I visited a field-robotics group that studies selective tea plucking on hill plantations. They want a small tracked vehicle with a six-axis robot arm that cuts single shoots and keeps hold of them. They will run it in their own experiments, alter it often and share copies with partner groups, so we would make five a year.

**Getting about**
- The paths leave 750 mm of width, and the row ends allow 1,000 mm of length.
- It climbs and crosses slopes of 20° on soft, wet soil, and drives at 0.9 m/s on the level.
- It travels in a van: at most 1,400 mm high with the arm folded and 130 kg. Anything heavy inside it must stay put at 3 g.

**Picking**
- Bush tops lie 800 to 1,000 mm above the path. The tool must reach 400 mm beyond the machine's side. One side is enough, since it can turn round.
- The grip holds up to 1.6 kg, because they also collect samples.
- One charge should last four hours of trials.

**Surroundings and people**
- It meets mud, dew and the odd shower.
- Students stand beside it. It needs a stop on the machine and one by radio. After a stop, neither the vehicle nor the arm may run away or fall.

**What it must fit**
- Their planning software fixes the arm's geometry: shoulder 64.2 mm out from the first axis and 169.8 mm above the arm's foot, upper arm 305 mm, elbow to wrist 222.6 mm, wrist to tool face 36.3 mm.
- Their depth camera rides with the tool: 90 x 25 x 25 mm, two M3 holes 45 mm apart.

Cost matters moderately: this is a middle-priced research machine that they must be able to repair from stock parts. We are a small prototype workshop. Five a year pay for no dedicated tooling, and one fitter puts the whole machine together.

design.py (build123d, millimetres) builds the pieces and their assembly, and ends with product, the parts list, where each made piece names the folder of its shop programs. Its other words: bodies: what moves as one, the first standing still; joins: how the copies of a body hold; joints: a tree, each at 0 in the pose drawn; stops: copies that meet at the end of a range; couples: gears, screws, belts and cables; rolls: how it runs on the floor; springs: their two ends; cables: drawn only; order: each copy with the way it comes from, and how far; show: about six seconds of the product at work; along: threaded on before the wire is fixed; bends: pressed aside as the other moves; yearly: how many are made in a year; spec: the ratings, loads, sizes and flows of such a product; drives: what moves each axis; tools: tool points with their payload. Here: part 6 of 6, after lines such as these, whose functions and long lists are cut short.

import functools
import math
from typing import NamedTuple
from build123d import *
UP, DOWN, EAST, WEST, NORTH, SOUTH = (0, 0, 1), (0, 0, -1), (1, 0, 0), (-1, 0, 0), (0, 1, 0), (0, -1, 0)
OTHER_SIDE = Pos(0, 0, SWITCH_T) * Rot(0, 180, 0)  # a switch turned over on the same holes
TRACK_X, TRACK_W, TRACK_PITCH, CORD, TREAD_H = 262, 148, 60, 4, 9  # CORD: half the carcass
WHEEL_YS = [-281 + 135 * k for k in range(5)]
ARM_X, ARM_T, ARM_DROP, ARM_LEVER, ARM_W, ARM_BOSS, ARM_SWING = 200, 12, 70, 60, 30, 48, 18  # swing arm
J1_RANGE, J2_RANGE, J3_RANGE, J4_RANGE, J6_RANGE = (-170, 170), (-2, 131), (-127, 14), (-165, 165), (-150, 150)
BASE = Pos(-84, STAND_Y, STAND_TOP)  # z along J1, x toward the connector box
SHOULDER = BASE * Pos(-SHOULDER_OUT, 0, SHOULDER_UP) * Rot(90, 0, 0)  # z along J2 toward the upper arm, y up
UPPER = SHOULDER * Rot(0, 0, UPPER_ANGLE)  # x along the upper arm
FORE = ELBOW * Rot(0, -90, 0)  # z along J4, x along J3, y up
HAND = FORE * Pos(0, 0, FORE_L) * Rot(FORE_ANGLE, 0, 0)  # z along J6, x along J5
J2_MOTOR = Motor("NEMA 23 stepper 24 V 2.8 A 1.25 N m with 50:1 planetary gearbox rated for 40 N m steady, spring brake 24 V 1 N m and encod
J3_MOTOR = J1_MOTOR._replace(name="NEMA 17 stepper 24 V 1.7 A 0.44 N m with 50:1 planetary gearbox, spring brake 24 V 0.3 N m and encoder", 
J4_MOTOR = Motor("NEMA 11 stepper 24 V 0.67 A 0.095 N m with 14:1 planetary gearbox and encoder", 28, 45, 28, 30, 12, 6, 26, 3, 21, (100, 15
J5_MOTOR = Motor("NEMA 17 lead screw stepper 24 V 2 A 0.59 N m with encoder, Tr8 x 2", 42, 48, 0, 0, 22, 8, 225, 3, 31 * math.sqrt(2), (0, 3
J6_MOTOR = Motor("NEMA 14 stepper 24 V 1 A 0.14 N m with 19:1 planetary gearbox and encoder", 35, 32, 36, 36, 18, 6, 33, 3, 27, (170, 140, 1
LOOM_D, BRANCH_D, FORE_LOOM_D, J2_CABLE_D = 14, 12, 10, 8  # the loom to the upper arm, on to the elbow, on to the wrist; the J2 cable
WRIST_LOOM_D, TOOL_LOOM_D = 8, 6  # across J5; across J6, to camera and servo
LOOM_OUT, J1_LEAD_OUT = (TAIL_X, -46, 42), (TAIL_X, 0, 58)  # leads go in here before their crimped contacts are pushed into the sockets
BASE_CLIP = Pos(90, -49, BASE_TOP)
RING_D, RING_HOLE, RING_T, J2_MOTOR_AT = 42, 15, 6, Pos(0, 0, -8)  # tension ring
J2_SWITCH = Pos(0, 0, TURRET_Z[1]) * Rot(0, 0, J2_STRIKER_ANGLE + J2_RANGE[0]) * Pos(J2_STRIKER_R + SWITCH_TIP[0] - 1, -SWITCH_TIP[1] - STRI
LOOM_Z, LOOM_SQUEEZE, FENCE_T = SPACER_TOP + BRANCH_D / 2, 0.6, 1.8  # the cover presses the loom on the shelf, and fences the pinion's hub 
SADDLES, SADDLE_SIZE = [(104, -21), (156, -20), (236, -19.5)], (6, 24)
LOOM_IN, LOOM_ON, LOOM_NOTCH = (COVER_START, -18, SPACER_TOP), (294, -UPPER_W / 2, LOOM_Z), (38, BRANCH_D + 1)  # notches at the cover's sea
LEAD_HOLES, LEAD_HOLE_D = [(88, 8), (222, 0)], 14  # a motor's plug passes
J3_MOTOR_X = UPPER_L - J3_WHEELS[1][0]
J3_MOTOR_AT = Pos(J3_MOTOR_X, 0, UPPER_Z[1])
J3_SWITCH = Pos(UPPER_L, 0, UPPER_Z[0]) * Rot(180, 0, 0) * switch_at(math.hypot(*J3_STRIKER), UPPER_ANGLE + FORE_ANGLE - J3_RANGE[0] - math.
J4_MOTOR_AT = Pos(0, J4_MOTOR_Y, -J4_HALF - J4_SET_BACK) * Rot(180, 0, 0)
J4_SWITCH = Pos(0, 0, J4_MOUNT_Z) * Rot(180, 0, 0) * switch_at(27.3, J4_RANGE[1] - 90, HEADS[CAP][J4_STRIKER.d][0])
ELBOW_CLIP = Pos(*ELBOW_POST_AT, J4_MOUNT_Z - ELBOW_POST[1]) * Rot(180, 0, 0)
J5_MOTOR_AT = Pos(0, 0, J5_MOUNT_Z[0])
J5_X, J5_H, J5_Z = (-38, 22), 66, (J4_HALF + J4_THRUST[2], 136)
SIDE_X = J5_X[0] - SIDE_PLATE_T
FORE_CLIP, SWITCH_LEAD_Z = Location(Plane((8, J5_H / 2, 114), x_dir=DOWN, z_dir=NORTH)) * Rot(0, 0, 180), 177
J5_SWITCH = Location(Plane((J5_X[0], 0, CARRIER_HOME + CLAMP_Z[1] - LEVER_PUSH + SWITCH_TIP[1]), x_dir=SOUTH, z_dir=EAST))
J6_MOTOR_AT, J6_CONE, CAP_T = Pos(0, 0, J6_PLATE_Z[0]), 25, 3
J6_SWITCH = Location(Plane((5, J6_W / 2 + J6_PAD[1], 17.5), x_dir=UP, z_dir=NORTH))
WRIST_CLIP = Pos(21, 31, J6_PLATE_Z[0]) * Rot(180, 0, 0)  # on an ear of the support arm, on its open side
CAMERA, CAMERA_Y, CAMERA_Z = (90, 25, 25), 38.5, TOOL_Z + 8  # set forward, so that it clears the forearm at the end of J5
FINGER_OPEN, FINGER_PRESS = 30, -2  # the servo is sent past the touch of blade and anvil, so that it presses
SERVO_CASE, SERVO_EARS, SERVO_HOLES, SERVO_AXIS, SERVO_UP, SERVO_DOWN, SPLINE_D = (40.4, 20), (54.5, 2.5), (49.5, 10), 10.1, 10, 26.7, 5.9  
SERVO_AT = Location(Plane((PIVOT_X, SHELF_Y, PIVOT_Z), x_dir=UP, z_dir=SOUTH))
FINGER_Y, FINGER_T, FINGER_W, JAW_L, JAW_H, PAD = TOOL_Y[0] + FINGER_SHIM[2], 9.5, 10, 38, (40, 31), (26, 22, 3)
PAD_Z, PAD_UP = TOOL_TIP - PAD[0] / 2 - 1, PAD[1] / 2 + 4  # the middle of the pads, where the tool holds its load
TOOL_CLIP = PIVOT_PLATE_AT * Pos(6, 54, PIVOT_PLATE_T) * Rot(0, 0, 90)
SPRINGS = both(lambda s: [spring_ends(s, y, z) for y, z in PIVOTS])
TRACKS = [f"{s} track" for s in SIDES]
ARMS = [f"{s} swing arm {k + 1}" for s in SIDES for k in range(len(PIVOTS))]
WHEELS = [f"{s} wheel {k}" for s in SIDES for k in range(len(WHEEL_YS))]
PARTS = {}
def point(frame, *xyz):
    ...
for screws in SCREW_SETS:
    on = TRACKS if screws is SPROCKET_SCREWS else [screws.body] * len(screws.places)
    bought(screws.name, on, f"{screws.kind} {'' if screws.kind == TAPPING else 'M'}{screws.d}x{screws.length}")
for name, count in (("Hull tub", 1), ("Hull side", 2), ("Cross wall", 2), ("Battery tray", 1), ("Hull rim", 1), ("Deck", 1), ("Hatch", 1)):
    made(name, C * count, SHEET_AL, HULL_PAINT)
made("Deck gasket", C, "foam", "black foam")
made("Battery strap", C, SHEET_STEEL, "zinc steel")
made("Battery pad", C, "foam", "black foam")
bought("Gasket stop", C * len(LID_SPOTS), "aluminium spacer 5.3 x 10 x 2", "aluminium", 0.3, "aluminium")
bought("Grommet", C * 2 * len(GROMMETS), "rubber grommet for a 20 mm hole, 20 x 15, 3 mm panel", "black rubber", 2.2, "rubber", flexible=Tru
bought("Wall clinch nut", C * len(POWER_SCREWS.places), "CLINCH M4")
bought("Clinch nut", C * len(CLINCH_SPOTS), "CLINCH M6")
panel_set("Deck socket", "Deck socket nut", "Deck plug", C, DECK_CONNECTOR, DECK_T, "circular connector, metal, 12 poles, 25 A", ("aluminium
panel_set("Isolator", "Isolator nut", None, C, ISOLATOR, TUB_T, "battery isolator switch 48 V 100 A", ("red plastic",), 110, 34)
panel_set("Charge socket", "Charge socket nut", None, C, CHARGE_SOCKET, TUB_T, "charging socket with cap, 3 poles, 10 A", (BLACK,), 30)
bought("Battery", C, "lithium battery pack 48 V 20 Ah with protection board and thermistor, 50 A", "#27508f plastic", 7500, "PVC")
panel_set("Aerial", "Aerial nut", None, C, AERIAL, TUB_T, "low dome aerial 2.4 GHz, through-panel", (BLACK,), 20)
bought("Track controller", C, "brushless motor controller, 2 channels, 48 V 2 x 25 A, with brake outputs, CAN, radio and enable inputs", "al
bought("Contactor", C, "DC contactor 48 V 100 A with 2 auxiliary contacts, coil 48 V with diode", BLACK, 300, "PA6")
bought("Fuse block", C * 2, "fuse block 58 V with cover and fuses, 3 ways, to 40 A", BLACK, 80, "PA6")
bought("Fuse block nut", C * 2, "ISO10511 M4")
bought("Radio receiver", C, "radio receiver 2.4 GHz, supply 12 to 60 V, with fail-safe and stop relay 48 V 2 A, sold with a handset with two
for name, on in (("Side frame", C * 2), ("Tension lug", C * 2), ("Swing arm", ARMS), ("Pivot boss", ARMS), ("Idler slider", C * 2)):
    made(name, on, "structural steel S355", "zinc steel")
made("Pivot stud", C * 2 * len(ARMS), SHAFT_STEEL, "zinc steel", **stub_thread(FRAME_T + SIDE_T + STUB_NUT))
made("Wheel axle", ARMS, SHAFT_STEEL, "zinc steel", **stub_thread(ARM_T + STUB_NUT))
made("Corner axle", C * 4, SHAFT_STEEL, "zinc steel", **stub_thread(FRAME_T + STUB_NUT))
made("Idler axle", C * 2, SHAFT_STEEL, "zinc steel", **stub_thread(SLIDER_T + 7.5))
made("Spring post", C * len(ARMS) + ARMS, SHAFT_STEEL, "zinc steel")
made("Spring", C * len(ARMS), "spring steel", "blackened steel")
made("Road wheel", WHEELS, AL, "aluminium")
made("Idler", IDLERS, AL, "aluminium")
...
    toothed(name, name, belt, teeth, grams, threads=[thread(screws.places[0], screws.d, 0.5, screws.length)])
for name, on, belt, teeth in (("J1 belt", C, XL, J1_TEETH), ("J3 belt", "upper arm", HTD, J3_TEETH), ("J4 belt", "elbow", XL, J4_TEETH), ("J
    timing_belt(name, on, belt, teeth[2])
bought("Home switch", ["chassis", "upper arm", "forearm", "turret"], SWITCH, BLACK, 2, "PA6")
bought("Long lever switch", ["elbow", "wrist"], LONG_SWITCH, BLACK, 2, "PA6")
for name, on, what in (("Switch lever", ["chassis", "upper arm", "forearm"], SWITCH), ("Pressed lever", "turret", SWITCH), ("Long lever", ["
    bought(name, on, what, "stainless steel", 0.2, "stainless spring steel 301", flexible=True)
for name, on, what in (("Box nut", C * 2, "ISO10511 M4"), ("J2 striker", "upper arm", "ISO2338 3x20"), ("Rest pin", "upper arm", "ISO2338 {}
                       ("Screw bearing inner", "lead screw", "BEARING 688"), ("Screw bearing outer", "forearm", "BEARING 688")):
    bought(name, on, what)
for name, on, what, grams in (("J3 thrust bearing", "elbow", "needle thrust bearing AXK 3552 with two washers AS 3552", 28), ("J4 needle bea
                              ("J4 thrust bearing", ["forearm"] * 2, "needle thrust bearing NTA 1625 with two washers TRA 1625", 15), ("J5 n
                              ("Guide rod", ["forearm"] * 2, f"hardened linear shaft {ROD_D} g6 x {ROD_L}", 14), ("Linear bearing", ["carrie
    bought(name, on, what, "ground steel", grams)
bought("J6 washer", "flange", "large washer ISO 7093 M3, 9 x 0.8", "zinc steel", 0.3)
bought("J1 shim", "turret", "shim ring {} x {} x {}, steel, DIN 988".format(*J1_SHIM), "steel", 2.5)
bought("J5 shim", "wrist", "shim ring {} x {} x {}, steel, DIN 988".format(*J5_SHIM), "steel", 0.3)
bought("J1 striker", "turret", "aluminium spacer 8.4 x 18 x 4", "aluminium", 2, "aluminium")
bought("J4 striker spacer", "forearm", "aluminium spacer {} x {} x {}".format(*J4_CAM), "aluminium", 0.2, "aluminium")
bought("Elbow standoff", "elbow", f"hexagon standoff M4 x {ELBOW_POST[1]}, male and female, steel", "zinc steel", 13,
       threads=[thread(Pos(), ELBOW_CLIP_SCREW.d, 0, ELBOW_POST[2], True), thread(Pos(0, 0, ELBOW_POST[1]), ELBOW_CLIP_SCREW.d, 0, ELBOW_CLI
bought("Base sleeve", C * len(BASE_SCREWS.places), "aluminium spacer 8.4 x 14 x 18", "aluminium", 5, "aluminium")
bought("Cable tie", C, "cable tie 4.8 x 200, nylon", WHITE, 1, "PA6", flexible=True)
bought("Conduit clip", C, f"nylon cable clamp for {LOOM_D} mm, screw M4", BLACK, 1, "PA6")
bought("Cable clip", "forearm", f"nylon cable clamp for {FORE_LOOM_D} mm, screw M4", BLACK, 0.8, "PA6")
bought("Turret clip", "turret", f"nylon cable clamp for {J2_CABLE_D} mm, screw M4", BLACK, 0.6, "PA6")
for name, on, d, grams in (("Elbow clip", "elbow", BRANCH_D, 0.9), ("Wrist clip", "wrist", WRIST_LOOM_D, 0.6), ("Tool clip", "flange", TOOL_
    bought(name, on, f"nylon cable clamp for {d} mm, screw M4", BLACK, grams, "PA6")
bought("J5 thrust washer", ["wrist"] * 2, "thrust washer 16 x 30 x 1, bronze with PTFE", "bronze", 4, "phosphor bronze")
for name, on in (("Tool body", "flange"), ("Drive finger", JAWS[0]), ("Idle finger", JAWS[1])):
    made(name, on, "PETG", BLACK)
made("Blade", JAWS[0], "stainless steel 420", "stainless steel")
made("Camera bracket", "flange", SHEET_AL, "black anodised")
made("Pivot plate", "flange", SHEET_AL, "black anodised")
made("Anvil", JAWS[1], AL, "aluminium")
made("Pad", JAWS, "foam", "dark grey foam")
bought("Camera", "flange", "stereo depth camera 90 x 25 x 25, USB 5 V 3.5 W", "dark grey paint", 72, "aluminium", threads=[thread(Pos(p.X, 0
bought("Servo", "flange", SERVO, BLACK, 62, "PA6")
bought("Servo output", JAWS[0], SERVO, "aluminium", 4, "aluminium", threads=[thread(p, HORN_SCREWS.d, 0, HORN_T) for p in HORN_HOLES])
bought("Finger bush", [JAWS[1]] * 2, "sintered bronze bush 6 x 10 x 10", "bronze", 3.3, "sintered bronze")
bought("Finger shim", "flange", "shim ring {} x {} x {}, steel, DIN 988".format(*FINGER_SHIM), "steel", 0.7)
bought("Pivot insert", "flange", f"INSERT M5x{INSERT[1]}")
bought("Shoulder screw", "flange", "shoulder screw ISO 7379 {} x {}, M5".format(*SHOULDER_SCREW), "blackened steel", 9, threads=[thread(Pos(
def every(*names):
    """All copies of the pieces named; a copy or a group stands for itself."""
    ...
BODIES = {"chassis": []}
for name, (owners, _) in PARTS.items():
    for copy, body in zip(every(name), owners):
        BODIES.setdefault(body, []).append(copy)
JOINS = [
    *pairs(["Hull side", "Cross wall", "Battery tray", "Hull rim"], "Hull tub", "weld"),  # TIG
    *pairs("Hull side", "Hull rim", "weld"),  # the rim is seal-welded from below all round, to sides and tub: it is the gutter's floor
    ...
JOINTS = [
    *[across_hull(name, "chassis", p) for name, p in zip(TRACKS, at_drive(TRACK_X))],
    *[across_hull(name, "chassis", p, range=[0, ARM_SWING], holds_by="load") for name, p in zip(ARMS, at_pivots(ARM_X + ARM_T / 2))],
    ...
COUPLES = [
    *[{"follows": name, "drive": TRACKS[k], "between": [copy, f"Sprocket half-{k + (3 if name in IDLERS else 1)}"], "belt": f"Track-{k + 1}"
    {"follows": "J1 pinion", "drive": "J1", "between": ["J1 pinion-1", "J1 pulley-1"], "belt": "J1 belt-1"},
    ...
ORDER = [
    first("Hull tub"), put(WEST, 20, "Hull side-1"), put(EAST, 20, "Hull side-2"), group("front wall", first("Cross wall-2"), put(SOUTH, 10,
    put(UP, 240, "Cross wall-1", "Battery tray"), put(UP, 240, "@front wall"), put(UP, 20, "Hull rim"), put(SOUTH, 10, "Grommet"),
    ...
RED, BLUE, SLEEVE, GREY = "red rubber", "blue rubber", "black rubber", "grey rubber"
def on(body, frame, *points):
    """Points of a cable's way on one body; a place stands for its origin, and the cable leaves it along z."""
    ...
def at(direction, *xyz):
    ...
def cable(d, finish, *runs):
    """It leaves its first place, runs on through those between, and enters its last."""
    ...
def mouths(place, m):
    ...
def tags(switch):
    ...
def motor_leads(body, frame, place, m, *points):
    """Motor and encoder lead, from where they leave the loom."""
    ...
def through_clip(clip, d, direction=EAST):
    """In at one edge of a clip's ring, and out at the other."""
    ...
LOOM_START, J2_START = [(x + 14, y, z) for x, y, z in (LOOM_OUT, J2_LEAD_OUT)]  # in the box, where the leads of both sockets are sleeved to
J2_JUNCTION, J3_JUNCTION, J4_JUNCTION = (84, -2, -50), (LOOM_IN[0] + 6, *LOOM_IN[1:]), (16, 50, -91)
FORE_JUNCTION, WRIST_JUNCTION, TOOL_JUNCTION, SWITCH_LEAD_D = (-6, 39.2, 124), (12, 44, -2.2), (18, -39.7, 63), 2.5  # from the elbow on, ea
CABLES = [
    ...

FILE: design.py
    *motor_leads("turret", SHOULDER, J2_MOTOR_AT, J2_MOTOR, J2_JUNCTION, (78, 0, -74)),
    cable(SWITCH_LEAD_D, GREY, on("turret", SHOULDER, J2_JUNCTION, (72, -22, -66), (60, -36, -44), (36, -48, -20), (-8, -50, -18), (-30, -46, 2), (-34, -44, 33), (-26, -42, 49), tags(J2_SWITCH * OTHER_SIDE))),

    # Upper arm: the loom lies on the spacer's shelf, under the cover's three saddles
    # Its loop stands off the shoulder, long enough to pass round the J1 housing and its switch with the arm leaning out
    cable(LOOM_D, SLEEVE, on("chassis", BASE, at(WEST, *LOOM_START), at(WEST, *LOOM_OUT), (135, -56, 41), *through_clip(BASE_CLIP, LOOM_D, WEST), (32, -94, 38), (-24, -200, 28), (-70, -212, 58)),
          on("turret", BASE, (-82, -188, 108)), on("upper arm", UPPER, (-4, -22, 126), (20, -24, 107), at(EAST, *LOOM_IN), at(WEST, *J3_JUNCTION))),
    *motor_leads("upper arm", UPPER, J3_MOTOR_AT, J3_MOTOR, J3_JUNCTION, (82, -4, 86), at(DOWN, *LEAD_HOLES[0], 64)),
    cable(SWITCH_LEAD_D, GREY, on("upper arm", UPPER, J3_JUNCTION, (88, 4, 101), at(EAST, J3_MOTOR_X, 18, 101), (180, 10, 101), (210, 2, 104), at(DOWN, *LEAD_HOLES[1], 90), at(DOWN, *LEAD_HOLES[1], 64), (234, 0, 48), tags(J3_SWITCH))),
    cable(BRANCH_D, SLEEVE, on("upper arm", UPPER, J3_JUNCTION, *[at(EAST, x, y, LOOM_Z) for x, y in SADDLES], (272, -20, LOOM_Z), (LOOM_ON[0] + 4, *LOOM_ON[1:]), (342, -62, 96)),
          on("elbow", FORE, *through_clip(ELBOW_CLIP, BRANCH_D, WEST), at(EAST, *J4_JUNCTION))),

    # Elbow and forearm: a loop on the far side lets J4 turn
    *motor_leads("elbow", FORE, J4_MOTOR_AT, J4_MOTOR, at(WEST, *J4_JUNCTION), (-22, 46, -76), (-34, 44, -36)),
    cable(SWITCH_LEAD_D, GREY, on("elbow", FORE, at(WEST, *J4_JUNCTION), (-22, 36, -84), (-42, 0, -62), (-38, -34, -50), (-24, -42, -47.2), tags(J4_SWITCH))),
    *[cable(d, GREY, on("elbow", FORE, at(WEST, *J4_JUNCTION), (-20, 44 + d, -100)), on("forearm", FORE, (-56, 36 + d, -112), (-62, 36 + d, -146), (-30, 44 + d, -156), (-12, 42 + d, mouth.position.Z - 4), mouth))
      for d, mouth in zip((3.5, 2.5), mouths(J5_MOTOR_AT, J5_MOTOR))],
    cable(FORE_LOOM_D, SLEEVE, on("elbow", FORE, at(WEST, *J4_JUNCTION), (-34, 54, -84), (-74, 52, -40)), on("forearm", FORE, (-84, 52, 15), (-56, 50, 54), (-16, 42, 78), *through_clip(FORE_CLIP, FORE_LOOM_D), at(DOWN, *FORE_JUNCTION))),
    cable(SWITCH_LEAD_D, GREY, on("forearm", FORE, at(UP, *FORE_JUNCTION), (-26, 42, 144), (-52, 32, 154), (-62, 14, 170), at(EAST, SIDE_X, 0, SWITCH_LEAD_Z), at(EAST, J5_X[0] - 1, 0, SWITCH_LEAD_Z), tags(J5_SWITCH * OTHER_SIDE))),

    # Wrist and tool: a loop on the open side lets J5 turn, and one under the flange J6
    cable(WRIST_LOOM_D, SLEEVE, on("forearm", FORE, at(UP, *FORE_JUNCTION), (15, 42, 152), (60, 22, 158), (80, 14, 189)), on("wrist", HAND, (62, 34, -3), *through_clip(WRIST_CLIP, WRIST_LOOM_D, WEST), at(EAST, *WRIST_JUNCTION))),
    *motor_leads("wrist", HAND, J6_MOTOR_AT, J6_MOTOR, at(WEST, *WRIST_JUNCTION), (-4, 42, -18)),
    cable(SWITCH_LEAD_D, GREY, on("wrist", HAND, at(WEST, *WRIST_JUNCTION), (-12, 41, 2), (-15, 34, 12), tags(J6_SWITCH))),
    cable(TOOL_LOOM_D, SLEEVE, on("wrist", HAND, at(WEST, *WRIST_JUNCTION), (-8, 46, -20), (2, 42, -44), (42, 30, -38), (42, -15, -8)), on("flange", HAND, (24, -40, 20), *through_clip(TOOL_CLIP, TOOL_LOOM_D), at(DOWN, *TOOL_JUNCTION))),
    cable(4, SLEEVE, on("flange", HAND, at(UP, *TOOL_JUNCTION), (32, -36, 80), (48, -6, 78), (64, 22, 66), at(EAST, CAMERA[0] / 2, CAMERA_Y, CAMERA_Z + 12))),
    cable(3, SLEEVE, on("flange", HAND, at(UP, *TOOL_JUNCTION), (38, -28, 82), (42, -2, 66), (42, 18, 58), (22, 23, 54), SERVO_AT * at(WEST, SERVO_AXIS - SERVO_CASE[0], 0, 4 - SERVO_DOWN))),
]

product = {
    "name": "Tea-picking robot: tracked base with a six-axis arm",
    "yearly": 5,

    "pieces": {name: entry for name, (_, entry) in PARTS.items()},
    "bodies": BODIES,
    "joins": JOINS,
    "joints": JOINTS,
    "couples": COUPLES,
    "stops": [{"joint": name, "at": end, "between": [arm, pin]} for name, arm, pin in zip(ARMS, every("Swing arm"), every("Pivot stud")[len(ARMS):]) for end in (0, ARM_SWING)]
    + [{"joint": "J2", "at": J2_RANGE[0], "between": ["Rest pin-1", "Arm rest-1"]}],
    "bends": [list(pair) for pair in zip(every("Switch lever", "Pressed lever", "Long lever"), every("J1 striker", "J3 striker", "Belt clamp", "J2 striker", "J4 hub screw", "Flange screw"))],
    "springs": [{"copy": copy, "from": ["chassis", list(a)], "to": [name, list(b)]} for copy, name, (a, b) in zip(every("Spring"), ARMS, SPRINGS)],
    # Peak torque is the motor's holding torque times ratio and efficiency (J2: 1.25 N m x 50 x 0.8); J2's steady torque is its gearbox's own limit. J5's driver is set to 0.8 A, which spares its belt.
    # Without current, brakes hold J2 (1 N m x 50) and J3 (0.3 N m x 50), and J5's screw locks itself.
    "drives": [
        *[{"joint": name, "by": [f"Track gearmotor-{k + 1}", f"Gearmotor output-{k + 1}"], "rated": 32, "peak": 64, "speed": 550, "brake": True} for k, name in enumerate(TRACKS)],
        *[{"joint": joint, "by": by or [f"{joint} gearbox-1", f"{joint} motor shaft-1"], "rated": rated, "peak": peak, "speed": speed, "brake": joint in ("J2", "J3")} for joint, by, rated, peak, speed in (
            ("J1", None, 12, 14, 60), ("J2", None, 40, 50, 45), ("J3", None, 15, 17, 60), ("J4", None, 2.7, 3.1, 60), ("J5", ["J5 motor-1", "Lead screw-1"], 2.7, 3.5, 60), ("J6", None, 1.8, 2.1, 90),
            ("gripper", ["Servo-1", "Servo output-1"], 1, 2.8, 300))],
    ],
    "tools": [{"on": "Tool body-1", "at": point(HAND, 0, FINGER_Y + PAD_UP, PAD_Z), "payload_kg": 1.6}],  # the flange's 1.9 kg, less the tool and camera, carried between the pads
    "rolls": {"along": [0, 1, 0], "wheels": [[WHEELS[k], f"Road wheel-{k + 1}"] for k in (0, len(WHEEL_YS))], "driven_by": WHEELS[0]},  # it runs on its tracks, each driven by its own sprocket, and steers by their difference
    # Supply rails:
    #   48 V, 40 A: battery (20 Ah), the 40 A fuse of the front block, isolator. The charge socket reaches the battery through that block's 10 A fuse.
    #   48 V switched: contactor, to the track controller (2 x 25 A peak; phases, Hall sensors and brake in one cable to each gearmotor), and by the 10 A way of the block on the cross wall and the deck cable to the arm converter.
    #   48 V unswitched, from ahead of the contactor: that block's 5 A way to the computer converter; its 2 A way to the radio receiver and the stop relay, which are thus alive while the contactor is open.
    #   24 V, 10 A: arm converter, to the six step drivers (J1 to J3: 4.2 A; J4 to J6: 2.2 A), and from them through the motor loom to the motors. It also feeds the brakes of J2 and J3 through the motor loom.
    #   12 V, 5 A: computer converter, to the vision computer, the controller board and the fan.
    #   5 V, 3 A: the board's converter, through the signal loom to the six encoders and, by a transistor on the board, to the servo (2 A). The six home switches come back in that loom, and so does the camera's USB 2 lead to the computer.
    # The board gives step and direction to each driver, and speaks to the computer by USB. The computer commands the tracks and reads their travel by CAN, through the deck cable.
    #   The receiver passes the handset's commands to the track controller, which obeys them only while the computer reports the arm parked. The aerial stands outside the metal hull.
    # Stop circuit: the stop button and the receiver's relay (the handset's stop switch, or a lost signal) lie in series at the stop relay's input. With both shut, the start button sets it, and it pulls in contactor and damping relay.
    #   A stop is of category 1. The instant contacts take the enable off the track controller, whose brakes fall in, and tell the board, which brings every axis to rest under power within 0.3 s.
    #   After 0.5 s the delayed contacts drop contactor and damping relay together. That relay disables the three large drivers and shorts the windings of J1, J2 and J3 within 3 ms, while the converter still holds its 24 V.
    #   Its second NO contact takes the current off the brakes of J2 and J3. Their return runs through the signal loom to a transistor on the board, which lets them go only once the drivers hold the arm.
    #   The contactor's auxiliary contact tells the board, which cuts the servo's supply and the step pulses. Nothing restarts until the start button is pressed again.
    # A feed with its return and control wires is drawn as one cable
    "cables": CABLES,
    "order": ORDER,
    "show": [
        {"move": {name: 240 for name in TRACKS}, "seconds": 1},
        {"move": {"J1": 35, "J2": 75, "J3": -55, "J5": -35, "gripper": FINGER_OPEN}, "seconds": 1.8},
        {"move": {"J2": 85, "J4": 25, "J6": -25}, "seconds": 0.8},
        {"move": {"gripper": 0}, "seconds": 0.4},
        {"move": {"J1": -80, "J2": 50, "J3": -40, "J4": 0, "J5": 45, "J6": 0}, "seconds": 2},
        {"move": {"gripper": FINGER_OPEN}, "seconds": 0.4},
    ],
    "spec": {"grams": 100000, "volts": 48, "size": [2 * TRACK_X + TRACK_W, None, None]},
}
